I visited a network of plant-research stations this week. They test new varieties on single rows with open alleys between, and mount their own cameras and samplers. They want a high-clearance rubber tracked chassis: a bare battery carrier that straddles the row, steered by radio from someone walking beside it. They would take 40 a year and repair them in station workshops with hand tools. They aim at a build cost of €14,000 each, tooling included.

**Rows and ground**
- Plants up to 800 mm tall and 600 mm wide.
- Track centres between 1.0 and 1.2 m, set within 25 mm. They change a few times a season.
- Mean ground pressure below 20 kPa, loaded.
- Slopes to 10 degrees, and turns on the spot on a concrete yard (friction 0.7), loaded.

**Load**
- 125 kg on top.
- Their instrument rack drops over four upright 30 mm square posts at 1,990 by 1,110 mm centres, each with an 8 mm pin hole 20 mm above the seat. It is used at 1,220 mm track centres.
- A level place on each side for a data logger with a 300 by 100 mm base.

**Driving**
- 3 km/h, with three hours on level ground from one charge.
- 48 V, to suit their chargers, and 1,600 W of motor power in all.
- A stop button on each side. Either must stop both tracks, and the machine must then hold on the slope.

**Limits**
- For the trailer: at most 1.9 m long, 2.5 m wide, 1.3 m high and 300 kg empty.
- Rain, mud and dust: IP55 for the electrics, in air up to 35 °C.

They have no view on how we make it or who supplies what.

# The design

## What the row and the yard ask

I estimate 225 kg empty and size for 258 kg. With 125 kg on top that is 383 kg, or 3,757 N.

- **Ground:** two tracks 150 mm wide with 880 mm of contact, the tread sunk in, give 3,757 / 264,000 mm² = 14 kPa. A 600 mm contact would give 21 kPa.
- **Climb at 10 degrees,** with rolling drag taken as 0.11 of the weight: 1,879 × (0.174 + 0.11) = 533 N a track.
- **Turn on the spot** at the narrowest gauge, 900 mm: 0.7 × 3,757 × 0.264 m (mean wheel distance from their middle) / 0.9 m, plus 207 N of drag, is 978 N a track.
- **Track pushed sideways:** 0.7 × 3,757 / 4 = 657 N at the ground under each post.

## Keeping the passage open

| Choice | Taken | Alternative | Why it loses |
|---|---|---|---|
| Place of the gear motor | In a cabinet above the track, with a chain down to the sprocket | On the sprocket shaft | Inboard, the 87 mm gearbox leaves 1,000 − 210 − 174 = 616 mm, only 8 mm a side for a 600 mm crop. Outboard, it hangs 100 mm above the mud |
| Link over the crop | Two stacked crossbars at each end | One such bar | Side push, ground reaction and overhung payload make 886 N m / 6.13 cm³ = 145 MPa, against about 170 at yield. Stacked 110 mm apart, each bar takes about 8 kN, or 19 MPa |
| Gauge setting | Bolts in rows of holes | Powered spindles | They add cost for a job done a few times a season |

The crossbars' undersides are 927 mm above the ground. The inner bearing covers stand 38 mm off the housings, so 694 mm stays clear at the 980 mm setting.

## A gantry that slides but does not fold

Four 50 × 40 × 3 mm bars slide in eight sleeves, with four M10 bolts in each. Holes at 40 mm pitch give 900 to 1,300 mm. Both halves must share the change at the ends of the range, or some bolts find no hole in the bar.

At a post's top the side push makes 657 × 0.922 = 606 N m. The ground reaction at the track's inner edge adds up to 108 N m. On a 60 × 60 × 3 mm tube (12.4 cm³) that is 58 MPa. Beside a weld 6063-T6 keeps about 65 MPa and 6061-T6 about 115, so posts and foot plates are 6061-T6. Turns reverse the push, so the welds' fatigue life has to be worked out before release.

Aluminium parts of the gantry weigh about 36 kg. The same sections in steel add nearly 70 kg and take the sizing mass past 300 kg.

The rack sets the top rails and their four stubs. Seated on the rails, its frame would meet the upper sleeves, which stand 50 mm above them. So a 40 × 40 × 4 mm collar round each stub lifts the seat by 60 mm, and the pin hole lies 20 mm above the collar's rim. A quarter of the payload bends a top arm with 307 N × 360 mm / 8.68 cm³ = 13 MPa. A lower rail on each side carries a 356 × 120 mm logger shelf.

## Track units

Each housing is two 4 mm side plates and a 3 mm deck. Six pairs of 130 mm wheels run on a welded bogie, bolted to five tabs a side. It has no springs; at 3 km/h I accept that to save cost. Two screws move the idler over 60 mm to tension the track.

The 11-tooth nylon sprocket would creep under its screws. Steel sleeves carry the clamp instead: 6 × 16 kN × 0.15 × 36 mm holds 520 N m, against about 140 at peak.

The chain pulls outside the outer bearing, which takes 3.62 × 272 / 242 = 4.1 kN from it. A doubler backs the plate there, and a portal over the track ties both plates to the deck.

## Torque from motor to ground

An 800 W, 2,500 rpm motor drives a 29.3:1 gearbox, then a 17:19 duplex chain that I take as 97% efficient.

| Place | Needed | Available |
|---|---|---|
| Track sprocket, climb | 533 N × 0.105 m = 56 N m | 89 N m rated |
| Track sprocket, turn | 978 N × 0.105 m = 103 N m | 136 N m peak |
| Gearbox output, turn | 95 N m | 125 N m at the driver's limit; gearbox rated 130 |
| Chain 08B-2 at peak | 125 N m / 34.6 mm = 3.62 kN | breaks at 31.1 kN |
| Brake on the slope | 326 N a track | 4 N m × 29.3 × 19/17 / 0.105 m = 1,250 N |

A jack screw moves the gear motor's bracket to tighten the chain.

## Dry cabinets, short leads

Each 480 × 210 × 640 mm cabinet is seam-welded to its deck. Its door faces inboard, because the shelf rail crosses the outboard side. A foam pad seals the drive's window and slides with the bracket.

On level ground a side uses about 174 W at the track and 90 W in losses. Its 1,200 Wh battery lasts 4.5 h; 15 Ah would last 2.7 h. At continuous rated pull I estimate 256 W of heat. The skin alone sheds 5.4 W/K, a rise of 47 K; a filter fan brings that to 25 K.

Each side has its own battery, fuse, disconnect, contactor and driver, on 6 mm² cable. A control board in the left cabinet takes the radio's commands and sends each driver its speed. One signal cable crosses behind the lower front crossbar, with its spare length looped at the left post. Both stop buttons lie in series with all contactor and stop-relay coils, so either one drops both drives and sets both brakes.

## Forty a year without moulds

The cost aim rules out moulds and dies, so the shapes suit saw, laser and lathe.

| Pieces | Material | Process and what it asks |
|---|---|---|
| Side plates, decks, bogies, brackets | S235; wheel axles S355 | Laser or saw, then weld; flat profiles and stock sections, decks folded at the ends, axles turned |
| Cabinets, doors, guard covers, fenders | DC01 | Laser, fold or roll; one thickness a piece |
| Posts, foot plates | 6061-T6 | Saw, laser; welded |
| Sleeves, bars, rails, arms, rack seats | 6063-T6 | Saw, drill; square cuts except the knee braces |
| Gussets, foot braces, shelf plates | 5052-H32 | Laser; braces folded |
| Road wheels, idlers | HDPE | Turned; round forms |
| Track sprockets | PA6 | Milled; open profile |
| Drive shafts, sprocket hubs | C45 | Turned; keyed |
| Wheel hubs, bearing carriers | 6061-T6 | Turned; stepped bores |
| Gaskets | EPDM, foam | Cut flat |
| Control board | FR4 | Etched and populated |

Bought: tracks, chains and their sprockets, bearings, gearboxes, motors, brakes, batteries and switchgear.

## Building and mending it

1. Weld and coat the housings with their cabinets, then fit the switchgear.
2. Bolt on the side frame from under the deck while the track is still out.
3. Lift the gear motor in by the door and bolt it from above.
4. Raise bogie, sprocket, idler and track together into the housing. Fit axle, shaft, chain and guard.
5. Fit battery and door, join the halves and plug in the link.

The battery lifts out by the door. Chain setting needs three bolts and the jack screw, and breaks no seal.

## Check against the brief

| Target | Verdict |
|---|---|
| Crop 800 × 600 mm | Met: 927 mm high, 694 mm wide at the 980 mm setting |
| Centres 1.0–1.2 m within 25 mm | Met for the settings: never more than 20 mm off. Changing them is missed until the stands described below are worked out |
| 20 kPa | Met as a mean on soil, 14 kPa; higher under each wheel and on hard ground |
| 10 degrees; turn on concrete | Torque met by calculation; the turn exceeds rated torque, so it must be short (how short, the motor's heating has to show), and its side push on the post feet is to be load-tested. Tipping has to be worked out with the loaded rack's centre of mass |
| 125 kg | Met by calculation, 13 MPa in the top arms against about 65 beside a weld; to be load-tested |
| Rack; logger | Met for posts, spacing, pin holes and shelf; the rack fits only at 1,220 mm, and its frame clears the upper sleeves by 60 − 50 = 10 mm. Bolt play shifts the spacing by up to 2 mm, so I must ask what play the rack has |
| 3 km/h; 48 V; 1,600 W | Met: 76 rpm × 0.66 m = 50 m/min, or 3.0 km/h, two 800 W motors at 48 V. Not shown for their chargers, which must suit LiFePO4 and feed the socket's pilot pin; the stations have yet to be asked |
| Three hours | 4.5 h calculated; to be tested |
| Radio steering | Receiver and control board provided; the hand transmitter isn't in the model yet, nor the program that must stop both tracks when the signal fails; range to be tested |
| Repair with hand tools | Partly met: battery and chain setting need no more. Pressed bearings need a press, so spare wheels, idlers and output shafts come with theirs pressed in. Missed for the track: it comes out only together with its bogie, sprocket and idler, with the machine lifted on its stands, and a hand-cranked cradle must lower and raise the set. How the cradle holds sprocket and idler in line on the way has to be worked out. Spares and cradle both add cost |
| Stops and holding | Met by circuit and brake torque, 1,250 N against 326 N a track; to be tested. Open for reach: each button sits inboard of the front post, 513 mm inside the top rail's outer face, and must move to where a walker reaches it |
| 1.9 × 2.5 × 1.3 m | Met: 1.69 × 2.22 × 1.19 m at the widest gauge |
| 300 kg | Met on estimate, 225 to 258 kg; to be weighed |
| IP55; 35 °C | To be tested; long pulls at rated torque bring the cabinet air to 60 °C. The data sheets of battery and switchgear must allow that, or the driver must cut such pulls short |
| €14,000 | Not costed; parts, work, tooling, stands, cradle and spares must be priced before release. Served by hand-set gauge, unsprung bogie, mostly stock sections and no moulds |

Weak spots: a full gauge change means propping the gantry and moving 32 bolts. For this and for track changes the machine must come with stands that jack it up by hand, lock to its frame and carry the loaded 383 kg, so that it can't drop on anyone. How they let a half slide without tipping has to be worked out and load-tested. At peak torque I estimate that the chain sprocket moves 0.6 mm out of line, which needs a test. When a side push tips a post inboard, its foot plate relies on the folded brace beside it; that needs a load test too.

The model that follows doesn't have the stands or the cradle. I will not release the machine before the stands, the gantry with its post feet, and the stops have passed their tests. The cradle must reach each station with its first machine, and the spares go with that machine too.

design.py (build123d, millimetres) builds the pieces and their assembly, and ends with product, the parts list, where each made piece names the folder of its shop programs. Its other words: bodies: what moves as one, the first standing still; joins: how the copies of a body hold; joints: a tree, each at 0 in the pose drawn; stops: copies that meet at the end of a range; couples: gears, screws, belts and cables; rolls: how it runs on the floor; cables: drawn only; order: each copy with the way it comes from, and how far; show: about six seconds of the product at work; along: threaded on before the wire is fixed; carries: the load of its use; yearly: how many are made in a year; spec: the ratings, loads, sizes and flows of such a product; drives: what moves each axis; tools: tool points with their payload. Part 1 of 4:

FILE: design.py
"""High-clearance straddle chassis: two rubber track units under a gantry of adjustable gauge."""
import math
from collections import defaultdict, namedtuple
from functools import cache

from build123d import *

# The drive end faces -y. In each half, u runs outboard from the middle of its track.

GAUGE = 1220

# ---------------------------------------------------------------- track housing
HOUSING_W, DECK_Z, PLATE_T, DECK_T = 210, 355, 4, 3
U_OUT = HOUSING_W / 2
U_IN = U_OUT - PLATE_T
U_FIT = U_IN - 0.4  # what goes between the welded and coated plates has this play, which its screws draw in
NOSE_Y, NOSE_R = 685, 160
NOSE_Z = DECK_Z - NOSE_R
DECK_HALF, DECK_LIP = 680, 22
NOTCH_Z, NOTCH_R, TAB_Z, TAB_W, TAB_PITCH = 207, 8, 151, 90, 184
TABS = [-417 + i * TAB_PITCH for i in range(5)]
TAB_BOLT_Z, TAB_BOLT_SPAN = 168, 64
LOBE_Z, LOBE_R, LOBE_FILLET, DRIVE_LOBE_END, DRIVE_LOBE_STEP, IDLER_LOBE = 88, 58, 3, -535, -649, (510, 720)
VENTS, VENT_Z, VENT_L, VENT_W, VENT_PITCH = (7, 406), 309, 160, 7, 16
CHEVRON_Y, CHEVRON_Z, CHEVRON_PITCH, CHEVRON_ARM, CHEVRON_W = 539, 245, 34, 47, 15
SIDE_SLOT = (-385, 337, 180, 17)  # y, z, length, height
DECK_RIB, DECK_RIBS = (4, 20), [SIDE_SLOT[0] + s * (SIDE_SLOT[2] / 2 + 5) for s in (-1, 1)]  # under both ends of the gear motor's bracket
DECK_BOSS, DECK_BOSS_PILOT, DECK_BOSS_TAP = (20, 20), (14, 2.5), (15.5, 18)  # blind, so that the deck stays shut under the gear motor: diameter, length; thread and drill depth
# A doubler inside the outer plate takes the sprocket shaft's bearing, and a portal ties both plates to the deck. At peak torque the bearing carries 4.9 kN,
# the plate 115 MPa, and the chain sprocket moves 0.6 mm out of line
DOUBLER_T, DOUBLER_R, DOUBLER_TOP = 4, 52, 225
PORTAL_T, PORTAL_LEG, PORTAL_BEAM, PORTAL_FOOT = 4, 18, 25, 105
FENDER_T, FENDER_ARC, FENDER_SCREW_R, FENDER_SCREW_ANGLES = 2, 39, 148, (4, 35)
CHEEK_W, CHEEK_T = 20, 6

# ---------------------------------------------------------------- track and running gear
TRACK_W, TRACK_PITCH, TRACK_LINKS, CARCASS, TREAD, CORD, SINK = 150, 60, 53, 18, 12, 10, 0.4  # SINK: the wheels press into the rubber
TRACK_T = CARCASS + TREAD
HORN_GAP, HORN_W, HORN_H, WINDOW = 24, 12, 30, (32, 20)
WHEEL_D, WHEEL_W, WHEEL_U, WHEEL_PITCH, WHEEL_DISH = 130, 32, 25, 176, 76
WHEEL_Z = TRACK_T + WHEEL_D / 2
WHEELS = [-485 + i * WHEEL_PITCH for i in range(6)]
AXLE_Z, SPROCKET_Y, IDLER_Y, RIM_R = 160, -655, 602, 95
B6202, B6203, B6005 = (15, 35, 11), (17, 40, 12), (25, 47, 12)  # sealed on both sides: bore, outside, width
# Each plastic wheel is pressed on the knurl of an aluminium hub, between its flange and a circlip. The hub holds two bearings and their spacer
Hub = namedtuple("Hub", "d grip flange groove bearing spacer")  # flange: diameter, thickness; groove to DIN 471: diameter, width
WHEEL_HUB, IDLER_HUB = Hub(45, 26, (52, 3), (42.5, 1.85), B6202, 20), Hub(50, 52, (58, 5), (47, 2.15), B6203, 24)
HUB_TAIL, BEARING_INSET, BEARING_PRESS, KNURL_PRESS = 5, 1, 0.02, 0.1  # the seats are N7; the knurl's crests stand a further 0.3 over the barrel
WHEEL_AXLE_D, WHEEL_AXLE_TAP = 20, (14, 19)  # thread and drill depth
WHEEL_SHOULDER, WHEEL_FACE = WHEEL_U - HUB_TAIL + BEARING_INSET, WHEEL_U + WHEEL_HUB.grip + WHEEL_HUB.flange[1] - BEARING_INSET
WHEEL_AXLE_HALF = WHEEL_FACE - 0.2
BEAM, BEAM_WALL, BEAM_GAP, BEAM_OVER = 30, 2, 12, 25
SPINE_Z = WHEEL_Z + BEAM + BEAM_GAP
CROSS_Z = SPINE_Z + BEAM
PAD_T, PAD_L, PAD_H, PAD_BEVEL = 8, 80, 34, 45
STRIP_W, STRIP_T, RAIL_T, STRIP_L, STRIP_SCREWS = 20, 10, 6, 860, (-400, -130, 130, 400)  # slide under the upper run
STRIP_Z = AXLE_Z + RIM_R - STRIP_T
IDLER_W, IDLER_BOSS = 20, 70
IDLER_FACE = IDLER_HUB.grip / 2 + HUB_TAIL - BEARING_INSET
IDLER_SLOT, IDLER_BACK, IDLER_OUT = 18, 44, 16
IDLER_SLOT_ENDS = (IDLER_Y - IDLER_BACK, 682)
IDLER_AXLE_HALF, IDLER_THREAD, CENTRE_HOLE = 133, 29, 5
LUG_W, LUG_T, LUG_Z = 20, 6, (110, 194)
YOKE_T, YOKE_H, YOKE_WINDOW = 16, 42, (80, 13)  # the window: end, height
YOKE_U, YOKE_NOSE = U_FIT - YOKE_T / 2, IDLER_LOBE[1] - LUG_T - IDLER_Y - IDLER_OUT
SPROCKET_TEETH, SPROCKET_W, SPROCKET_TIP, TOOTH_W, TOOTH_FILLET = 11, 18, 111, (22, 11), 5.5
HUB_PILOT, HUB_FLANGE, HUB_BOSS, HUB_END, HUB_PCD = 48, (90, 11), 50, 45, 72
SPROCKET_SLEEVE, SLEEVE_PRESS, SPROCKET_RING = (14, 8.5), 0.1, (54, 3)  # sleeve: outside, bore; backing ring: bore, thickness
SHAFT_D, JOURNAL_D, SHOULDER_D, SHAFT_HOLE, SHAFT_TUBE = 30, 25, 36, 44, (35, 2)
SLIP, GROUND_SLIP, BEARING_SEAT = 0.05, 0.02, 25.01  # ground journals are h7, and the seat is k6
KEY_W, KEY_H, KEY_DEPTH, KEY_ROOF = 8, 7, 4, 3.3  # DIN 6885 A
HUB_KEY, CHAIN_KEY, OUTPUT_KEY, REDUCER_KEY = (17, 50), (153, 22), (151.5, 25), (30, 70)  # middle u and length
BOSS_D, BOSS_H, FLANGE_T, FLANGE_D, EAR_D, EAR_SPAN = 60, 27, 11, 70, 25, 99  # two-bolt flange bearing unit, size 205
RING_D, RING_Z, BALLS_Z, GRUB_Z, GRUB_ANGLES = 33.8, (1.7, 35.8), 16, 30.5, (-60, 60)  # its inner ring, from the plate
COVER_D, COVER_Z = 56, (24.5, 38)

# ---------------------------------------------------------------- drive
GUARD_SLOPE, CHAIN_SLOPE, CHAIN_CENTRES = 48, 48.8, 355.6  # the take-up carries a new chain's upper end across the middle of the guard
# Duplex chain ISO 606 08B-2 breaks at 31.1 kN and has 101 mm2 of joint. It pulls 2370 N at the rated torque (23 MPa) and 3620 N at peak (36 MPa, a static factor of 8.6)
CHAIN_PITCH, ROLLER_D, CHAIN_LINKS, SMALL_TEETH, BIG_TEETH, CHAIN_TOOTH_W = 12.7, 8.5, 74, 17, 19, 7
CHAIN_ROWS, CHAIN_INSIDE, CHAIN_PLATES, CHAIN_PIN = 13.92, 7.75, 3.3, (4.45, 31)  # from row to row, between the inner plates, a pair of plates; pin: diameter, length
Bush = namedtuple("Bush", "size d length screw hub")  # taper-lock bush: large end, length, its two screws, and the sprocket's hub
BUSHES, BUSH_TAPER = {SMALL_TEETH: Bush(1210, 47.5, 25.4, 9.5, 56), BIG_TEETH: Bush(1210, 47.5, 25.4, 9.5, 62)}, 4
CHAIN_HUB_U = U_OUT + RING_Z[1]
CHAIN_U = CHAIN_HUB_U + (CHAIN_ROWS + CHAIN_TOOTH_W) / 2
SHAFT_END, OUTPUT_END = (CHAIN_HUB_U + BUSHES[teeth].length for teeth in (BIG_TEETH, SMALL_TEETH))  # each bush is set flush with its shaft's end
GUARD_U, GUARD_T, GUARD_DEPTH = 170, 1, 48
GUARD_ENDS, GUARD_SCREWS = ((-5, 57), (378, 50)), (70, 224)  # along the slope from the sprocket shaft; radius
BACK_U, BACK_T, BACK_GAP, SHROUD_W = GUARD_U - GUARD_DEPTH, 1.5, 1, 13  # the guard's back lies inside its rim, and a shroud screens the slot for the output shaft
PILLAR_D, PILLAR_THREAD, PILLAR_TAP = 24, 12, (14, 18)
PILLAR_L, PILLAR_SHOULDER = GUARD_U - GUARD_T - U_OUT, BACK_U - U_OUT
REDUCER_U, REDUCER_RATIO, REDUCER_BODY, REDUCER_SIDE, REDUCER_HUB = 30, 29.3, 60, 43.5, 46  # hypoid gearbox, size 050
REDUCER_PCD, REDUCER_PILOT, REDUCER_TAP, PINION_OFFSET, PINION_FACE = 85, 70, 16, 21.5, 135
CARRIER_U, CARRIER_FLANGE, CARRIER_D, CARRIER_BORE, CARRIER_END = REDUCER_U + REDUCER_SIDE, (104, 10), 58, 40, 134  # it holds a 6005 beside the chain
WITHDRAW = CARRIER_END - U_OUT + 3  # moved so far inboard, the gear motor has its carrier inside the cabinet and comes out by the door
COLLAR_D, OUTPUT_BEARING_U, OUTPUT_GROOVE = 30, CARRIER_END - BEARING_INSET - B6005[2], (23.9, 1.3)  # groove to DIN 471
MOTOR_W, MOTOR_L, MOTOR_HOLES, BRAKE_L, BRAKE_PCD, ENCODER_L, ENCODER_SPAN = 110, 150, 92, 40, 72, 24, 46
# The bracket is drawn about the output shaft's y. Its tail bridges the side slot
BASE_T, UPRIGHT_T, BRACKET_RIB_T, BRACKET_TOE, BRACKET_TAIL, BRACKET_TOP = 8, 6, 4, -62, 128, 57
BRACKET_U, BRACKET_Z, BRACKET_HALF = CARRIER_U + CARRIER_FLANGE[1], DECK_Z + BASE_T, REDUCER_BODY + 3 + BRACKET_RIB_T
BASE_WINDOW, BASE_FORK, BASE_NOTCH_Y = ((8, 66), (-55, 58)), ((-30, 50), 72), 20  # the limits in u and y; where the notch for the jack lug begins
BRACKET_BOLTS = [(-46, -28), (-46, 100), (66, 100)]  # a socket reaches each from above; the chain presses the fourth corner down
RIB_TOE, RIB_WINDOW = 20, (20, 100, 74)  # the window: its corner, and how far it runs and rises
TAKE_UP = (-2, 14)  # from a new chain: 9.4 mm on the centres, which takes up the 2% of wear at which the chain is renewed
JACK_U, JACK_Z, JACK_LUG, JACK_LUG_Y, JACK_L = -54, DECK_Z + 18, (16, 10, 28), 46, 50  # the screw that sets the chain
SEAL_W, SEAL_T, SEAL_PROUD, SEAL_HOLE = 132, 20, 1.2, 56  # soft closed-cell foam at its free size, stretched over the carrier: 120 N squeeze it 30% in a gap of 14, and bow the wall under 1 mm


def on_slope(s, slope=GUARD_SLOPE):
    """The (y, z) that lies s up a slope from the sprocket shaft."""
    return SPROCKET_Y + s * math.cos(math.radians(slope)), AXLE_Z + s * math.sin(math.radians(slope))


OUTPUT_Y, OUTPUT_Z = on_slope(CHAIN_CENTRES, CHAIN_SLOPE)
MOTOR_Y, MOTOR_Z = OUTPUT_Y + PINION_OFFSET, OUTPUT_Z + PINION_FACE

# ---------------------------------------------------------------- cabinet
CAB_Y, CAB_TOP, CAB_T = (-518, -38), 995, 1.5
CAB_WINDOW = (-417, 88, (362, 461), 32)  # behind the guard: middle y, width, bottom and top, radius of the top
DOOR_Y, DOOR_Z, DOOR_GAP = (-470, -58.5), (365, 983), 2.8
GASKET_T, GASKET_W, GASKET_WALL = 4, 9, 1  # hollow sponge: squeezed 30% from this free height, it asks about 40 N a metre
OPENING_Y, OPENING_Z = (-450, -90), (388, 960)
FRAME_U = -U_OUT + CAB_T + DOOR_GAP
STIFFENER, STIFFENER_L, STIFFENERS = 15, 540, (-365, -135)
HINGE_Y, HINGE_Z, HINGE_H, HINGE_LEAF, HINGE_T, HINGE_SCREWS = -55, (490, 857), 36, 17, 3, (-10.5, 9.5, 12)
LOCK_Y, LOCK_Z, LOCK_FACE, LOCK_BARREL, LOCK_SCREWS = -412, 650, (78, 28), 19, (24, 50)
PANEL_U, STOP_Z, METER_Z, SOCKET_Z = -53, 687, 762, 845
STOP_HOLE, STOP_HEAD, STOP_SCREWS, STOP_TRAVEL = 22, 46, 40, 8
STOP_CASE, SOCKET_FLANGE = (54, 70), (39, 22)
METER, METER_HOLE, SOCKET_NOSE, SOCKET_SCREWS = (46, 25), (42, 21), (20, 16), 30
PANEL_SEAL_T, PANEL_GAP = 1, 0.8  # self-adhesive rubber under each screwed fitting in the cabinet's skin: squeezed 20%
SNAP_SEAL_T, SNAP_GAP = 2, 1.3  # soft closed-cell foam under each snap-in fitting: squeezed 35%, by 35 N at a vent and 9 N at a meter
VENT_U, FAN_Z, OUTLET_Z, GRILLE, VENT_HOLE, FAN_DEPTH, OUTLET_DEPTH = 54, 560, 830, (68, 6), 60, 22, 12  # behind the front post
LINK_U, LINK_Z, LINK_D, PLUG_AXIS, PLUG_ARM, STUD_D = -12, 925, 5, 22.5, 30, 12  # the link cable and its angled M12 plugs, behind the sleeve
CLIP_H, CLIP_SCREW, CLIP_T, CLIPS, CAB_CLIP = 3.8, 10, 2, (330, 115, -100), (-80, 947)  # its P-clips, behind the lower front crossbar
LINK_LOOP = (38, 80, 800)  # the spare cable hangs behind the left front post: u of both legs, and z of its bottom
ANTENNA, ANTENNA_AT = (45, 12), (60, -80)  # on the left roof, behind the crossbars
BATTERY, BATTERY_U, BATTERY_Y, ROD_SPAN, ROD_L = (170, 170, 270), 5, -183, 196, 300
HANDLE_WELL, HANDLE = (70, 104, 42), (20, 14)  # sunk in the battery's top
TRAY_LIP, TRAY_CORNER, MAT_T, CLAMP_L, CLAMP_W, CLAMP_H, CLAMP_T = 20, 8, 3, 216, 44, 15, 2
GEAR_Y, GEAR_Z, GEAR_PLATE, GEAR_RAIL, GEAR_BOLTS = -214, 810, (236, 290, 4), (20, 6), (216, 270)
GEAR_EAR = (72, 140)  # at its top front corner; the motor lifts out under it
GEAR_U = U_OUT - CAB_T - GEAR_RAIL[1] - GEAR_PLATE[2]
# Switchgear: y and z from the middle of the gear plate, (width, height, depth), screw holes, terminals (x, y, diameter)
DEVICES = {
    "Motor driver": (-53, 43, (100, 130, 42), [(x, y) for x in (-40, 40) for y in (-71, 71)],
                     {"B+": (38, -52, 10), "B-": (20, -52, 10), "key": (2, -52, 7), "motor": (-22, -50, 20),
                      "sensors": (-34, 48, 14), "brake": (-10, 48, 10), "enable": (10, 48, 10), "bus": (34, 48, 12)}),
    "Fuse holder": (20, -83, (26, 66, 24), [(0, -39), (0, 39)], {"in": (0, -22, 10), "out": (0, 22, 10)}),
    "Branch fuses": (60, -25, (44, 24, 22), [(-28, 0), (28, 0)], {"charge in": (-15, 6, 8), "charge out": (-15, -6, 6), "control in": (15, 6, 8), "control out": (15, -6, 6)}),
    "Contactor": (69, -83, (46, 60, 56), [(0, -36), (0, 36)], {"in": (-12, 18, 10), "out": (12, 18, 10), "coil": (0, -18, 10)}),
    "Stop relay": (-154, 25, (44, 30, 30), [(-28, 0), (28, 0)], {"coil": (0, -9, 7), "enable": (0, 9, 7), "brake in": (14, 0, 7), "brake out": (-14, 0, 7)}),
    "Charge relay": (-154, 72, (44, 34, 36), [(-28, 0), (28, 0)],
                     {"socket": (-14, -9, 7), "fuse": (14, -9, 7), "pilot": (0, -9, 6), "coil -": (0, 9, 6), "loop in": (-14, 9, 7), "loop out": (14, 9, 7)}),
    "Precharge resistor": (-154, 120, (44, 29, 16), [(-28, 0), (28, 0)], {"in": (-14, 0, 6), "out": (14, 0, 6)}),
    "Converter": (-55, -87, (74, 54, 30), [(0, -33), (0, 33)], {"+": (24, 14, 6), "-": (24, -14, 6), "12V": (-24, 0, 10)}),
    "Receiver": (60, 10, (44, 28, 15), [(-28, 0), (28, 0)], {"out": (-10, 0, 8), "aerial": (12, 0, 5)}),
    "Link terminals": (60, 10, (44, 28, 20), [(-28, 0), (28, 0)], {"link": (0, 6, 10), "bus": (-14, -6, 7), "stop": (0, -8, 7), "coil": (14, -6, 7)}),
}
TERMINAL_H, EAR_T = 8, 3
BOARD, BOARD_Y, BOARD_Z, BOARD_HOLES, BOARD_LIFT = (100, 80, 1.6), 57, 77, (90, 70), 9
BOARD_PLUGS = {"supply": (-28, -30), "stop": (-10, -30), "coil": (8, -30), "radio": (27, -30), "bus": (-20, 30), "link": (16, 30)}

# ---------------------------------------------------------------- gantry
POST, WALL, TUBE_R, CAP_T, POST_U, POST_Y = 60, 3, 3, 2, 40, 600
FOOT_L, FOOT_T = 160, 8
FOOT_Z = DECK_Z + FOOT_T
FOOT_BOLTS = [(u, y) for u in (90, -16, -90) for y in (-22, 22)]
BRACE_T, END_BRACE, SIDE_BRACE, BRACE_NOTCH = 2, (50, 103), (90, 128), (38, 20)  # folded gussets: run, rise
BRACE_TAB, BRACE_SCREW_Z, BRACE_SCREW_SPAN, BRACE_TOE, BRACE_TOE_HOLE = 20, 11, 40, 13, 7
END_BRACE_TOE, SIDE_BRACE_TOE = (10, 38), (50, 74)
SLEEVE_H, SLEEVE_WALL, SLEEVE_L, SLEEVE_U = 50, 4.5, 320, -70
ARM_Z = 1002
BAR_Z = (ARM_Z - (POST + SLEEVE_H) / 2, ARM_Z + (POST + SLEEVE_H) / 2)
POST_TOP = BAR_Z[0] - SLEEVE_H / 2
BAR_W, BAR_H, BAR_L, HOLE_PITCH, HOLE_D, BAR_HOLES, SLEEVE_HOLES, BOLTED = 50, 40, 1800, 40, 11, 13, 8, (0, 2, 5, 7)
GUSSET_T, GUSSET_H, GUSSET_INSET = 4, 60, 2
RAIL_U, RAIL_HOLES, RAIL_HOLE_PITCH, RAIL_HOLE_D = 430, 11, 120, 5
STUB, STUB_L, STUB_HOLE = 30, 215, (8, 140)
RACK_SEAT = (40, 4, 60)  # a collar round each stub, whose rim clears the upper sleeves by 10 mm: width, wall, height
SHELF_Z, SHELF_END, SHELF_RAIL_U = 729, 256, 180
LIGHT_WALL = 2  # of the rails, their arms and the knee braces
KNEE_ANGLE, KNEE_DROP = 35, 141  # from upright; its axis meets the post this far under the shelf arm
SHELF_Y, SHELF_W, SHELF_T, RIB = (188, 544), 120, 4, (30, 36)
POST_IN, POST_OUT = POST_U - POST / 2, POST_U + POST / 2
ARM_L = RAIL_U - POST / 2 - POST_OUT
SHELF_ARM_L = SHELF_END - CAP_T - POST_OUT
RAIL_L = 2 * POST_Y + POST - 2 * CAP_T
KNEE_L = KNEE_DROP / math.cos(math.radians(KNEE_ANGLE))

CLEAR = {3: 3.4, 4: 4.5, 5: 5.5, 6: 6.6, 8: 9, 10: 11}  # ISO 273 medium
CLINCH_HOLE = {4: 5.4, 6: 8.7}
CUT, KEEP = Mode.SUBTRACT, Mode.INTERSECT


# ================================================================ features that many pieces use
def polar(r, degrees):
    return r * math.cos(math.radians(degrees)), r * math.sin(math.radians(degrees))


def grid(w, h):
    return [(x * w / 2, y * h / 2) for x in (-1, 1) for y in (-1, 1)]


def outline(points):
    """A polygon through (x, y), or (x, y, radius) where the corner is rounded."""
    with BuildSketch(mode=Mode.PRIVATE) as sketch:
        with BuildLine():
            Polyline([p[:2] for p in points], close=True)
        make_face()
        for x, y, radius in (p for p in points if len(p) > 2):
            fillet(sketch.vertices().sort_by_distance((x, y))[0], radius)
    return sketch.sketch


def spin(points, mode=Mode.ADD):
    """Revolves a half section (radius, z) about z."""
    revolve(Plane.XZ * outline(points), Axis.Z, mode=mode)


def block(x, y, z, mode=Mode.ADD, radius=0):
    """A box between the limits x, y and z, its upright edges rounded."""
    face = outline([(a, b, radius)[:3 if radius else 2] for a, b in ((x[0], y[0]), (x[1], y[0]), (x[1], y[1]), (x[0], y[1]))])
    extrude(Plane.XY.offset(z[0]) * face, z[1] - z[0], dir=(0, 0, 1), mode=mode)


def boss(d, z, spots=((0, 0),), mode=Mode.ADD, plane=Plane.XY):
    """Cylinders of diameter d between the limits z, at the spots of a plane."""
    with Locations(*[plane.location * Pos(x, y, sum(z) / 2) for x, y in spots]):
        Cylinder(d / 2, abs(z[1] - z[0]), mode=mode)


def bore(d, z, spots=((0, 0),), plane=Plane.XY):
    boss(d, z, spots, CUT, plane)


def holes(d, spots):
    with Locations(*spots):
        Circle(d / 2, mode=CUT)


def about(size):
    return -size / 2, size / 2


def tube(w, h, wall, z):
    """A rectangular tube along z."""
    block(about(w), about(h), z, radius=TUBE_R)
    block(about(w - 2 * wall), about(h - 2 * wall), z, CUT, radius=max(TUBE_R - wall, 0))


def panel(plane, points, t, drilled=()):
    """A flat of sheet on a plane, with holes (x, y, diameter)."""
    with BuildSketch(mode=Mode.PRIVATE) as sketch:
        add(outline(points))
        for x, y, d in drilled:
            holes(d, [(x, y)])
    extrude(plane * sketch.sketch, t, dir=plane.z_dir)


def strip(length, width, radius=0):
    """The outline of a flange that rises from its bend."""
    return [(0, 0), (length, 0), *[(x, width, radius)[:3 if radius else 2] for x in (length, 0)]]


def bend(plane, start, end, angle, t, radius):
    """Bends the sheet on a plane along an edge, to the left of start -> end and upward if angle > 0; gives the flange's plane."""
    a, b = plane.from_local_coords(start), plane.from_local_coords(end)
    hinge = Axis(a + plane.z_dir * (t + radius if angle > 0 else -radius), (b - a) * math.copysign(1, angle))
    revolve(Face(Wire.make_polygon([a, b, b + plane.z_dir * t, a + plane.z_dir * t])), hinge, abs(angle))
    turn = Pos(hinge.position) * Location((0, 0, 0), hinge.direction, abs(angle)) * Pos(-hinge.position)
    return Plane(turn * Plane(a, b - a, plane.z_dir).location)


def keyway(d, z):
    """A DIN 6885 keyway in a bore of diameter d, toward +x."""
    block((0, d / 2 + KEY_ROOF), about(KEY_W), z, CUT)


def key_seat(d, key):
    """A DIN 6885 A seat in a shaft of diameter d, toward +x."""
    with BuildSketch(Plane.YZ.offset(d / 2 - KEY_DEPTH), mode=Mode.PRIVATE) as sketch:
        with Locations((0, key[0])):
            SlotOverall(key[1], KEY_W, rotation=90)
    extrude(sketch.sketch, KEY_H, dir=(1, 0, 0), mode=CUT)


def tapped(d, core, depths, face, way):
    """The half section of a blind tapped hole in the end face at z = face, going the given way."""
    thread, drill = (face + way * depth for depth in depths)
    return [(d / 2, face), (d / 2, thread), (core / 2, thread), (core / 2, drill), (0, drill + way * 0.3 * core)]


def mirrored(points):
    """A half profile and its mirror image about z = 0, in order of rising z."""
    return [(p[0], -p[1], *p[2:]) for p in reversed(points)] + points


def tangents(wheels):
    """For each wheel (x, y, r) of an anticlockwise loop, the angles at which a belt meets and leaves it."""
    leave = [math.degrees(math.atan2(b[1] - a[1], b[0] - a[0]) - math.acos((a[2] - b[2]) / math.dist(a[:2], b[:2])))
             for a, b in zip(wheels, wheels[1:] + wheels[:1])]
    return [(meet, meet + (off - meet) % 360) for meet, off in zip(leave[-1:] + leave[:-1], leave)]


def on_rim(wheel, angle, grow=0):
    return Vector(*wheel[:2]) + Vector(*polar(wheel[2] + grow, angle))


def loop(wheels, grow=0):
    """The face inside a belt round the wheels, grown by so much."""
    arcs = [[on_rim(w, angle, grow) for angle in (a, (a + b) / 2, b)] for w, (a, b) in zip(wheels, tangents(wheels))]
    edges = [e for arc, following in zip(arcs, arcs[1:] + arcs[:1]) for e in (Edge.make_three_point_arc(*arc), Edge.make_line(arc[2], following[0]))]
    return Face(Wire(edges))


def links(wheels, pitches, pitch, count, shift=0):
    """Place and outward angle of each link of a loop; pitches is the number round each whole wheel. Link 0 lies at 180 degrees on the first."""
    wraps = tangents(wheels)
    on_wheels = [(b - a) / 360 * n for (a, b), n in zip(wraps, pitches)]
    spans = [(on_rim(w, b), on_rim(v, b)) for w, v, (_, b) in zip(wheels, wheels[1:] + wheels[:1], wraps)]
    stretch = (count - sum(on_wheels)) / sum((q - p).length / pitch for p, q in spans)
    found = []
    for k in range(count):
        s = (k + shift + (180 - wraps[0][0]) % 360 / 360 * pitches[0]) % count
        for wheel, (a, b), n, (p, q) in zip(wheels, wraps, on_wheels, spans):
            free = (q - p).length / pitch * stretch
            if s < n + free:
                angle = a + (b - a) * min(s / n, 1)
                found.append((on_rim(wheel, angle) + (q - p) * max(s - n, 0) / free, angle))
                break
            s -= n + free
    return found


def chain_radius(teeth):
    return CHAIN_PITCH / 2 / math.sin(math.pi / teeth)


TRACK_LOOP = [(SPROCKET_Y, AXLE_Z, RIM_R + CORD), (WHEELS[0], WHEEL_Z, WHEEL_D / 2 + CORD), (WHEELS[-1], WHEEL_Z, WHEEL_D / 2 + CORD), (IDLER_Y, AXLE_Z, RIM_R + CORD)]
CHAIN_LOOP = [(SPROCKET_Y, AXLE_Z, chain_radius(BIG_TEETH)), (OUTPUT_Y, OUTPUT_Z, chain_radius(SMALL_TEETH))]
GUARD_LOOP = [(*on_slope(s), r) for s, r in GUARD_ENDS]
CARRIER_LOOP = [(OUTPUT_Y + y, OUTPUT_Z, CARRIER_D / 2) for y in TAKE_UP]
ROLLERS = links(CHAIN_LOOP, (BIG_TEETH, SMALL_TEETH), CHAIN_PITCH, CHAIN_LINKS)
OUTPUT_PHASE = min(ROLLERS, key=lambda roller: (roller[0] - on_rim(CHAIN_LOOP[1], CHAIN_SLOPE)).length)[1]
EARS = [(SPROCKET_Y + dy, AXLE_Z + dz) for dy, dz in (polar(EAR_SPAN / 2, GUARD_SLOPE + a) for a in (-90, 90))]
FENDER_SCREWS = [polar(FENDER_SCREW_R, a) for a in FENDER_SCREW_ANGLES]
REDUCER_SCREWS = [polar(REDUCER_PCD / 2, 45 + 90 * k) for k in range(4)]
HUB_SCREWS = [polar(HUB_PCD / 2, 30 + 60 * k) for k in range(6)]
BRAKE_SCREWS = [polar(BRAKE_PCD / 2, 90 + 120 * k) for k in range(3)]
RODS = [(BATTERY_U, BATTERY_Y + y) for y in about(ROD_SPAN)]
DECK_BOLTS = [(u, end * POST_Y + y) for end in (-1, 1) for u, y in FOOT_BOLTS]
MOTOR_BOLTS = [(u, OUTPUT_Y + y) for u, y in BRACKET_BOLTS]
DOOR_HINGE_SCREWS, FRAME_HINGE_SCREWS = ([(HINGE_Y + dy, z + s * HINGE_SCREWS[2]) for z in HINGE_Z for s in (-1, 1)] for dy in HINGE_SCREWS[:2])
TOE_OFF = POST / 2 + BRACE_T + BRACE_TOE_HOLE
END_TOE_SCREWS = [(POST_U + a * TOE_OFF, b * (POST / 2 + sum(END_BRACE_TOE) / 2)) for a in (-1, 1) for b in (-1, 1)]
SIDE_TOE_SCREWS = [(POST_IN - sum(SIDE_BRACE_TOE) / 2, b * TOE_OFF) for b in (-1, 1)]
TOE_SCREWS = END_TOE_SCREWS + SIDE_TOE_SCREWS
ACROSS_Y = Plane(origin=(0, 0, 0), x_dir=(1, 0, 0), z_dir=(0, -1, 0))  # (x, z), drilled along y


# ================================================================ track housing: welded steel
def make_side_plate():
    """Drawn in (y, z)."""
    tip = NOSE_Y + NOSE_R
    with BuildPart() as part:
        with BuildSketch():
            edge = [(-tip, NOSE_Z), (SPROCKET_Y - LOBE_R, NOSE_Z, LOBE_FILLET), (SPROCKET_Y - LOBE_R, AXLE_Z - LOBE_R, LOBE_R), (DRIVE_LOBE_STEP, AXLE_Z - LOBE_R, LOBE_FILLET),
                    (DRIVE_LOBE_STEP, LOBE_Z), (DRIVE_LOBE_END, LOBE_Z, LOBE_R), (DRIVE_LOBE_END, NOTCH_Z, NOTCH_R)]
            for y in TABS:
                edge += [(y - TAB_W / 2, NOTCH_Z, NOTCH_R), (y - TAB_W / 2, TAB_Z, 3), (y + TAB_W / 2, TAB_Z, 3), (y + TAB_W / 2, NOTCH_Z, NOTCH_R)]
            edge += [(IDLER_LOBE[0], NOTCH_Z, NOTCH_R), (IDLER_LOBE[0], LOBE_Z, LOBE_R), (IDLER_LOBE[1], LOBE_Z, NOTCH_R), (IDLER_LOBE[1], NOSE_Z), (tip, NOSE_Z), (tip, DECK_Z), (-tip, DECK_Z)]
            add(outline(edge))
            with Locations((0, NOSE_Z)):
                SlotCenterToCenter(2 * NOSE_Y, 2 * NOSE_R, mode=KEEP)
            with Locations(*[(y, VENT_Z) for y in VENTS]), GridLocations(0, VENT_PITCH, 1, 3):
                Rectangle(VENT_L, VENT_W, mode=CUT)
            with Locations(SIDE_SLOT[:2]):
                Rectangle(*SIDE_SLOT[2:], mode=CUT)
            a, w = CHEVRON_ARM, CHEVRON_W
            with Locations(*[(CHEVRON_Y + k * CHEVRON_PITCH, CHEVRON_Z) for k in range(4)]):
                Polygon((0, 0), (a, -a), (a + w / 2, w / 2 - a), (w, 0), (a + w / 2, a - w / 2), (a, a), mode=CUT)
            with Locations((sum(IDLER_SLOT_ENDS) / 2 + 0.25, AXLE_Z)):
                SlotCenterToCenter(IDLER_SLOT_ENDS[1] - IDLER_SLOT_ENDS[0] - 0.5, IDLER_SLOT, mode=CUT)
            holes(SHAFT_HOLE, [(SPROCKET_Y, AXLE_Z)])
            holes(CLEAR[10], EARS)
            holes(CLEAR[8], [(y + dy, TAB_BOLT_Z) for y in TABS for dy in about(TAB_BOLT_SPAN)])
            holes(CLEAR[5], [(end * (NOSE_Y + y), NOSE_Z + z) for end in (-1, 1) for y, z in FENDER_SCREWS])
        extrude(amount=PLATE_T / 2, both=True)
    return part.part


def make_deck_right():
    """Drawn in (u, y), its top at z = 0, with a lip folded down at each end."""
    flat, base = DECK_HALF - 2 * DECK_T, Plane.XY.offset(-DECK_T)
    with BuildPart() as part:
        panel(base, [(-U_IN, -flat), (U_IN, -flat), (U_IN, flat), (-U_IN, flat)], DECK_T,
              [(*p, CLEAR[8]) for p in DECK_BOLTS] + [(*p, DECK_BOSS_PILOT[0] + 0.3) for p in MOTOR_BOLTS] + [(*p, CLINCH_HOLE[6]) for p in RODS])
        for end in (-1, 1):
            lip = bend(base, (-end * U_IN, end * flat), (end * U_IN, end * flat), -90, DECK_T, DECK_T)
            panel(lip, strip(2 * U_IN, DECK_LIP - 2 * DECK_T), DECK_T)
    return part.part


def other_hand(right):
    with BuildPart() as part:
        add(right)
        mirror(about=Plane.YZ, mode=Mode.REPLACE)
    return part.part


def make_deck_left():
    return other_hand(make_deck_right())


def make_deck_rib():
    with BuildPart() as part:
        block(*map(about, DECK_RIB), about(2 * U_IN))
    return part.part


def deck_boss_outside():
    """Its shoulder lies under the deck at z = 0, and is seal-welded all round."""
    (d, length), (pilot, top) = DECK_BOSS, DECK_BOSS_PILOT
    return [(d / 2 - 1, -length), (d / 2, 1 - length), (d / 2, 0), (pilot / 2, 0), (pilot / 2, top - 0.5), (pilot / 2 - 0.5, top)]


def make_deck_boss():
    with BuildPart() as part:
        spin([(0, -DECK_BOSS[1]), *deck_boss_outside(), *tapped(10, 8.5, DECK_BOSS_TAP, DECK_BOSS_PILOT[1], -1)])
    return part.part


def make_bearing_doubler():
    """Drawn in (y, z). It is welded all round, and butts on the portal's leg."""
    front, back, bottom = SPROCKET_Y - DOUBLER_R, -POST_Y - PORTAL_T / 2, AXLE_Z - DOUBLER_R
    with BuildPart() as part:
        with BuildSketch():
            add(outline([(front, bottom, DOUBLER_R), (back, bottom), (back, DOUBLER_TOP), (front, DOUBLER_TOP, 15)]))
            holes(SHAFT_HOLE, [(SPROCKET_Y, AXLE_Z)])
            holes(CLEAR[10], EARS)
        extrude(amount=DOUBLER_T / 2, both=True)
    return part.part


def make_portal():
    """Drawn in (u, z). It stands over the track, under the front post; the bevels of its legs lead the track in."""
    top, inside = DECK_Z - DECK_T, U_IN - PORTAL_LEG
    half = [(inside, top - PORTAL_BEAM, 15), (inside, PORTAL_FOOT + 40), (U_IN - 6, PORTAL_FOOT), (U_IN, PORTAL_FOOT), (U_IN, top - 5), (U_IN - 5, top)]
    with BuildPart() as part:
        extrude(outline(half + [(-u, *more) for u, *more in reversed(half)]), PORTAL_T / 2, both=True)
    return part.part


def make_jack_lug():
    w, t, h = JACK_LUG
    with BuildPart() as part:
        block(about(w), about(t), (0, h))
        bore(8, about(t), [(0, JACK_Z - DECK_Z)], ACROSS_Y)
    return part.part


LUG_HOLE = (YOKE_U - (U_IN - LUG_W / 2), AXLE_Z - LUG_Z[0])


def make_tension_lug():
    """It is welded on its outer side only, so that the yoke can come up to it."""
    with BuildPart() as part:
        block(about(LUG_W), about(LUG_T), (0, LUG_Z[1] - LUG_Z[0]))
        bore(CLEAR[8], about(LUG_T), [LUG_HOLE], ACROSS_Y)
    return part.part


PILLAR_OUTSIDE = [(PILLAR_D / 2, 0), (PILLAR_D / 2, PILLAR_SHOULDER), (PILLAR_THREAD / 2, PILLAR_SHOULDER), (PILLAR_THREAD / 2, PILLAR_L - 1), (PILLAR_THREAD / 2 - 1, PILLAR_L)]


def make_guard_pillar():
    """A nut on its M12 stem holds the guard's back on the shoulder."""
    with BuildPart() as part:
        spin([(0, 0), *PILLAR_OUTSIDE, *tapped(6, 5, PILLAR_TAP, PILLAR_L, -1)])
    return part.part


def nose_band(outer, width):
    with BuildSketch(mode=Mode.PRIVATE) as sketch:
        Circle(outer)
        Circle(outer - width, mode=CUT)
        Polygon((0, 0), (2 * outer, 0), polar(2 * outer, FENDER_ARC), mode=KEEP)
    return sketch.sketch


def make_fender():
    with BuildPart() as part:
        extrude(nose_band(NOSE_R, FENDER_T), U_FIT, both=True)
    return part.part


def make_fender_cheek():
    with BuildPart() as part:
        extrude(nose_band(NOSE_R - FENDER_T, CHEEK_W), CHEEK_T / 2, both=True)
        bore(5, about(CHEEK_T), FENDER_SCREWS)
    return part.part


# ================================================================ bogie
BEAM_L = WHEELS[-1] - WHEELS[0] + 2 * BEAM_OVER
SPINE_L = TABS[-1] - TABS[0] + 2 * BEAM_OVER
CROSS_L = 2 * (U_FIT - PAD_T)
STANCHION_L = STRIP_Z - RAIL_T - CROSS_Z - BEAM / 2
BEAM_HOLES = [y - WHEELS[0] + BEAM_OVER for y in WHEELS]


def make_wheel_beam():
    with BuildPart() as part:
        tube(BEAM, BEAM, BEAM_WALL, (0, BEAM_L))
        bore(WHEEL_AXLE_D, about(BEAM), [(0, z) for z in BEAM_HOLES], ACROSS_Y)
    return part.part


def plain_tube(w, h, wall, length):
    with BuildPart() as part:
        tube(w, h, wall, (0, length))
    return part.part


def make_bogie_spine():
    return plain_tube(BEAM, BEAM, BEAM_WALL, SPINE_L)


def make_cross_member():
    return plain_tube(BEAM, BEAM, BEAM_WALL, CROSS_L)


def make_stanchion():
    return plain_tube(STRIP_W, STRIP_W, BEAM_WALL, STANCHION_L)


def make_beam_spacer():
    with BuildPart() as part:
        block(about(STRIP_W), about(BEAM_GAP), (0, BEAM))
    return part.part


def make_bolt_pad():
    """A length of flat bar about its screws. Its top is sawn to a bevel toward +y, which leads the bogie in between the side plates."""
    rise = PAD_T / 2 * math.tan(math.radians(PAD_BEVEL))
    with BuildPart() as part:
        extrude(Plane.YZ * outline([(-PAD_T / 2, -PAD_H / 2), (PAD_T / 2, -PAD_H / 2), (PAD_T / 2, PAD_H / 2 - rise), (-PAD_T / 2, PAD_H / 2 + rise)]), PAD_L / 2, both=True)
        bore(8, about(PAD_T), [(x, 0) for x in about(TAB_BOLT_SPAN)], ACROSS_Y)
    return part.part


def make_slide_rail():
    with BuildPart() as part:
        block(about(STRIP_W), (-RAIL_T, 0), about(STRIP_L))
        bore(5, (0, RAIL_T), [(0, z) for z in STRIP_SCREWS], ACROSS_Y)
    return part.part


STRIP_SINK, STRIP_SINK_D = 1, 13.2  # the screw heads lie this far under the face
STRIP_RAMP = 55  # from square: the track's cores ride up each end


def make_slide_strip():
    with BuildPart() as part:
        run = STRIP_T / 2 * math.tan(math.radians(STRIP_RAMP))
        extrude(Plane.YZ * outline(mirrored([(0, STRIP_L / 2 + run)])[::-1] + mirrored([(STRIP_T, STRIP_L / 2 - run)])), STRIP_W / 2, both=True)
        with Locations(*[Plane((0, STRIP_T, z), z_dir=(0, 1, 0)) for z in STRIP_SCREWS]):
            CounterSinkHole(CLEAR[5] / 2, STRIP_SINK_D / 2, counter_sink_angle=90)
    return part.part


def wheel_axle_outside():
    r, seat = (WHEEL_AXLE_D - 0.1) / 2, (B6202[0] - 0.02) / 2
    return mirrored([(r, WHEEL_SHOULDER - 0.5), (r - 0.5, WHEEL_SHOULDER), (seat, WHEEL_SHOULDER), (seat, WHEEL_AXLE_HALF - 0.5), (seat - 0.5, WHEEL_AXLE_HALF)])


def make_wheel_axle():
    with BuildPart() as part:
        spin(tapped(8, 6.8, WHEEL_AXLE_TAP, -WHEEL_AXLE_HALF, 1)[::-1] + wheel_axle_outside() + tapped(8, 6.8, WHEEL_AXLE_TAP, WHEEL_AXLE_HALF, -1))
    return part.part


def bearing_seats(hub):
    """Where each of a hub's two bearings begins along it, and the length of the spacer between them."""
    first, second = BEARING_INSET - HUB_TAIL, hub.grip + hub.flange[1] - BEARING_INSET - hub.bearing[2]
    return first, second, second - first - hub.bearing[2]


def bearing_hub_profiles(hub):
    """The wheel lies on it from z = 0 to the flange. Behind each seat a recess clears the inner ring, and the neck between them keeps the spacer on the axis."""
    r, flange, top = hub.d / 2, hub.flange[0] / 2, hub.grip + hub.flange[1]
    seat, recess, neck = (hub.bearing[1] - BEARING_PRESS) / 2, hub.bearing[1] / 2 - 2.5, hub.spacer / 2 + 0.5

    def mouth(face, way):
        floor = face + way * (BEARING_INSET + hub.bearing[2])
        return [(seat + 0.8, face), (seat, face + way * 0.8), (seat, floor), (recess, floor), (recess, floor + way), (neck, floor + way)]

    return [(r - 1, -HUB_TAIL), (r, 1 - HUB_TAIL), (r, hub.grip), (flange, hub.grip), (flange, top - 0.5), (flange - 0.5, top)], mouth(top, -1) + mouth(-HUB_TAIL, 1)[::-1]


def clip_groove(d, size, z):
    """A circlip's groove in a shaft of diameter d, from z up."""
    spin([(size[0] / 2, z), (d / 2 + 1, z), (d / 2 + 1, z + size[1]), (size[0] / 2, z + size[1])], CUT)


def bearing_hub(hub):
    with BuildPart() as part:
        spin(sum(bearing_hub_profiles(hub), []))
        clip_groove(hub.d, hub.groove, -hub.groove[1])
    return part.part


def spacer_bore(hub):
    return hub.bearing[0] + 0.5


def sleeve_profiles(d, inside, length):
    r, hole = d / 2, inside / 2
    return [(r - 0.5, 0), (r, 0.5), (r, length - 0.5), (r - 0.5, length)], [(hole + 0.5, length), (hole, length - 0.5), (hole, 0.5), (hole + 0.5, 0)]


def axle_sleeve(hub, length):
    with BuildPart() as part:
        spin(sum(sleeve_profiles(hub.spacer, spacer_bore(hub), length), []))
    return part.part


def make_wheel_hub():
    return bearing_hub(WHEEL_HUB)


def make_wheel_spacer():
    return axle_sleeve(WHEEL_HUB, bearing_seats(WHEEL_HUB)[2])


WHEEL_OUTSIDE = [(WHEEL_D / 2, 0, 3), (WHEEL_D / 2, WHEEL_W, 3)]


def wheel_inside():
    """From the dished outer face inward: the recess for the hub's flange, a lead-in, and the bore."""
    hub = WHEEL_HUB
    seat, recess, floor = (hub.d - KNURL_PRESS) / 2, hub.flange[0] / 2 + 0.2, hub.grip + hub.flange[1]
    return [(WHEEL_DISH / 2, WHEEL_W), (WHEEL_DISH / 2 - 3, floor), (recess, floor), (recess, hub.grip), (seat + 0.8, hub.grip), (seat, hub.grip - 0.8), (seat, 0)]


def make_road_wheel():
    with BuildPart() as part:
        spin(WHEEL_OUTSIDE + wheel_inside())
    return part.part


# ================================================================ idler and tensioner
IDLER_OUTSIDE = mirrored([(RIM_R, IDLER_W / 2, 2), (IDLER_BOSS / 2, IDLER_W / 2, 3), (IDLER_BOSS / 2, IDLER_HUB.grip / 2, 1)])
IDLER_SLEEVE_L = U_FIT - YOKE_T - IDLER_FACE


def idler_inside():
    seat, face = (IDLER_HUB.d - KNURL_PRESS) / 2, IDLER_HUB.grip / 2
    return [(seat + 0.8, face), (seat, face - 0.8), (seat, -face)]


def make_idler():
    with BuildPart() as part:
        spin(IDLER_OUTSIDE + idler_inside())
    return part.part


def make_idler_hub():
    return bearing_hub(IDLER_HUB)


def centre_hole(face, way):
    """The half section of a centre hole in the end face at z = face, from its rim to the axis."""
    return [(CENTRE_HOLE / 2, face), (0, face + way * CENTRE_HOLE / 2)]


def idler_axle_outside():
    """M16 at both ends."""
    r, start = (B6203[0] - SLIP) / 2, IDLER_AXLE_HALF - IDLER_THREAD
    return mirrored([(r, start - 3.5), (8, start - 3), (8, IDLER_AXLE_HALF - 1.5), (6.5, IDLER_AXLE_HALF)])


def make_idler_axle():
    with BuildPart() as part:
        spin(centre_hole(-IDLER_AXLE_HALF, 1)[::-1] + idler_axle_outside() + centre_hole(IDLER_AXLE_HALF, -1))
    return part.part


def make_idler_sleeve():
    return axle_sleeve(IDLER_HUB, IDLER_SLEEVE_L)


def make_bearing_spacer():
    return axle_sleeve(IDLER_HUB, bearing_seats(IDLER_HUB)[2])


def make_tension_yoke():
    """The eye takes the idler axle, and a set screw keeps this from turning; the tension screw runs through the nose into the window."""
    end, height = YOKE_WINDOW
    with BuildPart() as part:
        with BuildSketch():
            add(outline([(-YOKE_H / 2, -YOKE_H / 2, 12), (YOKE_NOSE, -YOKE_H / 2, 2), (YOKE_NOSE, YOKE_H / 2, 2), (-YOKE_H / 2, YOKE_H / 2, 12)]))
            holes(spacer_bore(IDLER_HUB), [(0, 0)])
            with Locations((end / 2, 0)):
                RectangleRounded(end, height, 2, mode=CUT)
        extrude(amount=YOKE_T / 2, both=True)
        bore(8, (end, YOKE_NOSE), plane=Plane.YZ)
        bore(6, (0, YOKE_H / 2), plane=ACROSS_Y)
    return part.part


# ================================================================ sprocket and its shaft
def make_track_sprocket():
    root, tip = TOOTH_W
    with BuildPart() as part:
        with BuildSketch() as sketch:
            Circle(RIM_R)
            with PolarLocations(0, SPROCKET_TEETH):
                add(outline([(RIM_R - 2, -root / 2), (SPROCKET_TIP, -tip / 2, 3), (SPROCKET_TIP, tip / 2, 3), (RIM_R - 2, root / 2)]))
            fillet([v for v in sketch.vertices() if abs(math.hypot(v.X, v.Y) - RIM_R) < 0.01], TOOTH_FILLET)
            holes(HUB_PILOT, [(0, 0)])
            holes(SPROCKET_SLEEVE[0] - SLEEVE_PRESS, HUB_SCREWS)
        extrude(amount=SPROCKET_W / 2, both=True)
    return part.part


SPROCKET_SLEEVE_OUTSIDE = mirrored([(SPROCKET_SLEEVE[0] / 2, SPROCKET_W / 2 - 0.3), (SPROCKET_SLEEVE[0] / 2 - 0.3, SPROCKET_W / 2)])


def make_sprocket_sleeve():
    """The screws clamp ring, sleeves and hub, steel on steel, with 16 kN each: that holds 520 N m, against 140 at peak. The nylon bears on the sleeves with 2.6 MPa."""
    with BuildPart() as part:
        spin(SPROCKET_SLEEVE_OUTSIDE + mirrored([(SPROCKET_SLEEVE[1] / 2, SPROCKET_W / 2)])[::-1])
    return part.part


def make_sprocket_ring():
    inside, t = SPROCKET_RING
    with BuildPart() as part:
        with BuildSketch():
            Circle(HUB_FLANGE[0] / 2)
            holes(inside, [(0, 0)])
            holes(CLEAR[8], HUB_SCREWS)
        extrude(amount=t / 2, both=True)
    return part.part


HUB_FACE = SPROCKET_W / 2
HUB_BACK = HUB_FACE + HUB_FLANGE[1]

def hub_profiles():
    pilot, flange, neck, hole = HUB_PILOT / 2 - 0.05, HUB_FLANGE[0] / 2, HUB_BOSS / 2, SHAFT_D / 2
    return ([(pilot - 1, -HUB_FACE), (pilot, 1 - HUB_FACE), (pilot, HUB_FACE), (flange - 0.5, HUB_FACE), (flange, HUB_FACE + 0.5), (flange, HUB_BACK - 0.5),
             (flange - 0.5, HUB_BACK), (neck, HUB_BACK, 1), (neck, HUB_END - 1), (neck - 1, HUB_END)],
            [(hole + 1, HUB_END), (hole, HUB_END - 1), (hole, 1 - HUB_FACE), (hole + 1, -HUB_FACE)])


def make_sprocket_hub():
    with BuildPart() as part:
        spin(sum(hub_profiles(), []))
        keyway(SHAFT_D, (-HUB_FACE, HUB_END))
        bore(8, (HUB_FACE, HUB_BACK), HUB_SCREWS)
    return part.part


SHAFT_TAIL, RING_BACK = -U_OUT - RING_Z[1], U_OUT + RING_Z[0]
SHAFT_TUBE_L = RING_BACK - HUB_FACE


def sprocket_shaft_outside():
    """The hub lies between the shoulder and a tube that bears on the inner bearing. The outer bearing has room to find its place."""
    journal, seat, shoulder, step = (JOURNAL_D - GROUND_SLIP) / 2, (SHAFT_D - GROUND_SLIP) / 2, SHOULDER_D / 2, RING_BACK - 1.5
    return [(journal - 1, SHAFT_TAIL), (journal, SHAFT_TAIL + 1), (journal, -step), (seat, 5 - step), (seat, HUB_END), (shoulder - 0.5, HUB_END), (shoulder, HUB_END + 0.5),
            (shoulder, step - 0.5), (shoulder - 0.5, step), (journal, step, 1), (journal, SHAFT_END - 1), (journal - 1, SHAFT_END)]


def make_sprocket_shaft():
    with BuildPart() as part:
        spin(centre_hole(SHAFT_TAIL, 1)[::-1] + sprocket_shaft_outside() + centre_hole(SHAFT_END, -1))
        key_seat(SHAFT_D, HUB_KEY)
        key_seat(JOURNAL_D, CHAIN_KEY)
    return part.part


def make_shaft_tube():
    d, wall = SHAFT_TUBE
    return ring(d - 2 * wall, d, SHAFT_TUBE_L)


FLANGE_LOOP = [(-EAR_SPAN / 2, 0, EAR_D / 2), (0, 0, FLANGE_D / 2), (EAR_SPAN / 2, 0, EAR_D / 2), (0, 0, FLANGE_D / 2)]
BALLS_D, BALLS = 42, (BALLS_Z - 4, BALLS_Z + 4)


def make_flange_unit_housing():
    """An oval flange on z = 0, with the outer ring, which aligns itself in it, and the seals."""
    with BuildPart() as part:
        extrude(loop(FLANGE_LOOP), FLANGE_T, dir=(0, 0, 1))
        boss(BOSS_D, (0, BOSS_H))
        bore(RING_D + 0.2, (0, BOSS_H))
        bore(BALLS_D + 0.1, (BALLS[0] - 0.05, BALLS[1] + 0.05))
        bore(52, (0, 2 * BALLS_Z - COVER_Z[0]))
        bore(COVER_D, (COVER_Z[0], BOSS_H))
        bore(CLEAR[10] + 0.5, (0, FLANGE_T), [(x, 0) for x in about(EAR_SPAN)])
    return part.part


def make_flange_unit_ring():
    with BuildPart() as part:
        boss(RING_D, RING_Z)
        boss(BALLS_D, BALLS)
        bore(JOURNAL_D, RING_Z)
        for angle in GRUB_ANGLES:
            bore(6, (0, RING_D / 2), [(0, GRUB_Z)], Plane((0, 0, 0), x_dir=polar(1, angle + 90), z_dir=polar(1, angle)))
    return part.part


def make_flange_unit_cover():
    r, (rim, top) = (COVER_D + 0.04) / 2, COVER_Z
    with BuildPart() as part:
        spin([(0, top), (r, top, 2), (r, rim), (r - 1, rim), (r - 1, top - 1, 1), (0, top - 1)])
    return part.part


def make_rubber_track():
    """Drawn in (y, z): carcass, staggered tread, and a pair of guide horns on each core; the sprocket's teeth reach into the windows between them."""
    round_wheels = [2 * math.pi * r / TRACK_PITCH for _, _, r in TRACK_LOOP]
    windows, cores = ([Pos(p) * Rot(0, 0, a) for p, a in links(TRACK_LOOP, round_wheels, TRACK_PITCH, TRACK_LINKS, shift)] for shift in (0, 0.5))
    back, face = CARCASS - CORD, TRACK_T - CORD
    groove = outline([(back, -7), (face + 1, -11), (face + 1, 11), (back, 7)])
    horn = outline([(2 - CORD, -15), (2 - CORD, 15), (-CORD - HORN_H, 5), (-CORD - HORN_H, -5)])
    with BuildPart() as part:
        extrude(loop(TRACK_LOOP, back), TRACK_W / 2, dir=(0, 0, 1), both=True)
        for way in (-1, 1):
            sections = [Plane.XY.offset(way * z) * loop(TRACK_LOOP, grow) for z, grow in ((WINDOW[1] / 2, face), (TRACK_W / 2 - 18, face), (TRACK_W / 2, back + 2))]
            loft(sections, ruled=True)
        extrude(loop(TRACK_LOOP, -CORD - SINK), TRACK_W, dir=(0, 0, 1), both=True, mode=CUT)
        for way, places in ((1, windows), (-1, cores)):
            extrude([(place * groove).face() for place in places], TRACK_W, dir=(0, 0, way), mode=CUT)
        with Locations(*windows):
            Box(2 * TRACK_T, *WINDOW, mode=CUT)
        extrude([(place * Pos(0, 0, z) * horn).face() for place in cores for z in (HORN_GAP / 2, -HORN_GAP / 2 - HORN_W)], HORN_W, dir=(0, 0, 1))
    return part.part


# ================================================================ drive
OUTPUT_TAIL, OUTPUT_TAP = REDUCER_U - REDUCER_HUB + 0.5, (20, 25)


def output_shaft_outside():
    r, seat, collar, face, past = (JOURNAL_D - GROUND_SLIP) / 2, BEARING_SEAT / 2, COLLAR_D / 2, REDUCER_U + REDUCER_HUB, OUTPUT_BEARING_U + B6005[2] + OUTPUT_GROOVE[1] / 2
    return [(r - 1, OUTPUT_TAIL), (r, OUTPUT_TAIL + 1), (r, face), (collar - 0.5, face), (collar, face + 0.5), (collar, OUTPUT_BEARING_U - 0.5), (collar - 0.5, OUTPUT_BEARING_U),
            (seat, OUTPUT_BEARING_U), (seat, past), (r, past), (r, OUTPUT_END - 1), (r - 1, OUTPUT_END)]


def make_output_shaft():
    with BuildPart() as part:
        spin([*tapped(8, 6.8, OUTPUT_TAP, OUTPUT_TAIL, 1)[::-1], *output_shaft_outside(), (0, OUTPUT_END)])
        clip_groove(JOURNAL_D, OUTPUT_GROOVE, OUTPUT_BEARING_U + B6005[2])
        key_seat(JOURNAL_D, REDUCER_KEY)
        key_seat(JOURNAL_D, OUTPUT_KEY)
    return part.part


CARRIER_L = CARRIER_END - CARRIER_U


def carrier_profiles():
    """The recess takes the gearbox's pilot. The bearing's outer ring floats in its H7 seat."""
    (flange, t), barrel, hole = (CARRIER_FLANGE[0] / 2, CARRIER_FLANGE[1]), CARRIER_D / 2, CARRIER_BORE / 2
    recess, seat, floor = (REDUCER_PILOT + SLIP) / 2, (B6005[1] + 0.02) / 2, CARRIER_L - BEARING_INSET - B6005[2] - 2
    return ([(flange - 0.5, 0), (flange, 0.5), (flange, t - 0.5), (flange - 0.5, t), (barrel, t), (barrel, CARRIER_L - 3), (barrel - 3, CARRIER_L)],
            [(seat + 0.8, CARRIER_L), (seat, CARRIER_L - 0.8), (seat, floor), (hole, floor), (hole, 3), (recess, 3), (recess, 0.5), (recess + 0.5, 0)])


def make_bearing_carrier():
    with BuildPart() as part:
        spin(sum(carrier_profiles(), []))
        bore(CLEAR[8], (0, CARRIER_FLANGE[1]), REDUCER_SCREWS)
    return part.part


def make_bracket_base():
    """Drawn in (u, y). It slides dry on the deck, and its slots take up the chain. The notch passes the jack lug, and the fork a battery rod."""
    (window_u, window_y), ((fork_in, fork_out), fork_y), heel = BASE_WINDOW, BASE_FORK, BRACKET_U + UPRIGHT_T
    notch_u = JACK_U + JACK_LUG[0] / 2 + WITHDRAW + 5
    with BuildPart() as part:
        with BuildSketch():
            add(outline([(BRACKET_TOE, -BRACKET_HALF, 3), (heel, -BRACKET_HALF), (heel, BRACKET_TAIL), (fork_out, BRACKET_TAIL, 3), (fork_out, fork_y, 6),
                         (fork_in, fork_y, 6), (fork_in, BRACKET_TAIL, 3), (BRACKET_TOE, BRACKET_TAIL, 3),
                         (BRACKET_TOE, window_y[1], 3), (notch_u, window_y[1], 4), (notch_u, BASE_NOTCH_Y, 4), (BRACKET_TOE, BASE_NOTCH_Y, 3)]))
            add(frame_of(window_u, window_y, 6), mode=CUT)
            with Locations(*[(u, y - sum(TAKE_UP) / 2) for u, y in BRACKET_BOLTS]):
                SlotCenterToCenter(TAKE_UP[1] - TAKE_UP[0], CLEAR[10], rotation=90, mode=CUT)
        extrude(amount=BASE_T / 2, both=True)
    return part.part


def make_bracket_upright():
    """Drawn in (y, z) about the output shaft."""
    foot = BRACKET_Z - OUTPUT_Z
    with BuildPart() as part:
        with BuildSketch():
            add(outline([(-BRACKET_HALF, foot), (BRACKET_TAIL, foot), (BRACKET_TAIL, foot + 12, 3), (BRACKET_HALF, foot + 50, 6), (BRACKET_HALF, BRACKET_TOP, 3), (-BRACKET_HALF, BRACKET_TOP, 3)]))
            holes(CARRIER_D + 0.6, [(0, 0)])
            holes(CLEAR[8], REDUCER_SCREWS)
        extrude(amount=UPRIGHT_T / 2, both=True)
    return part.part
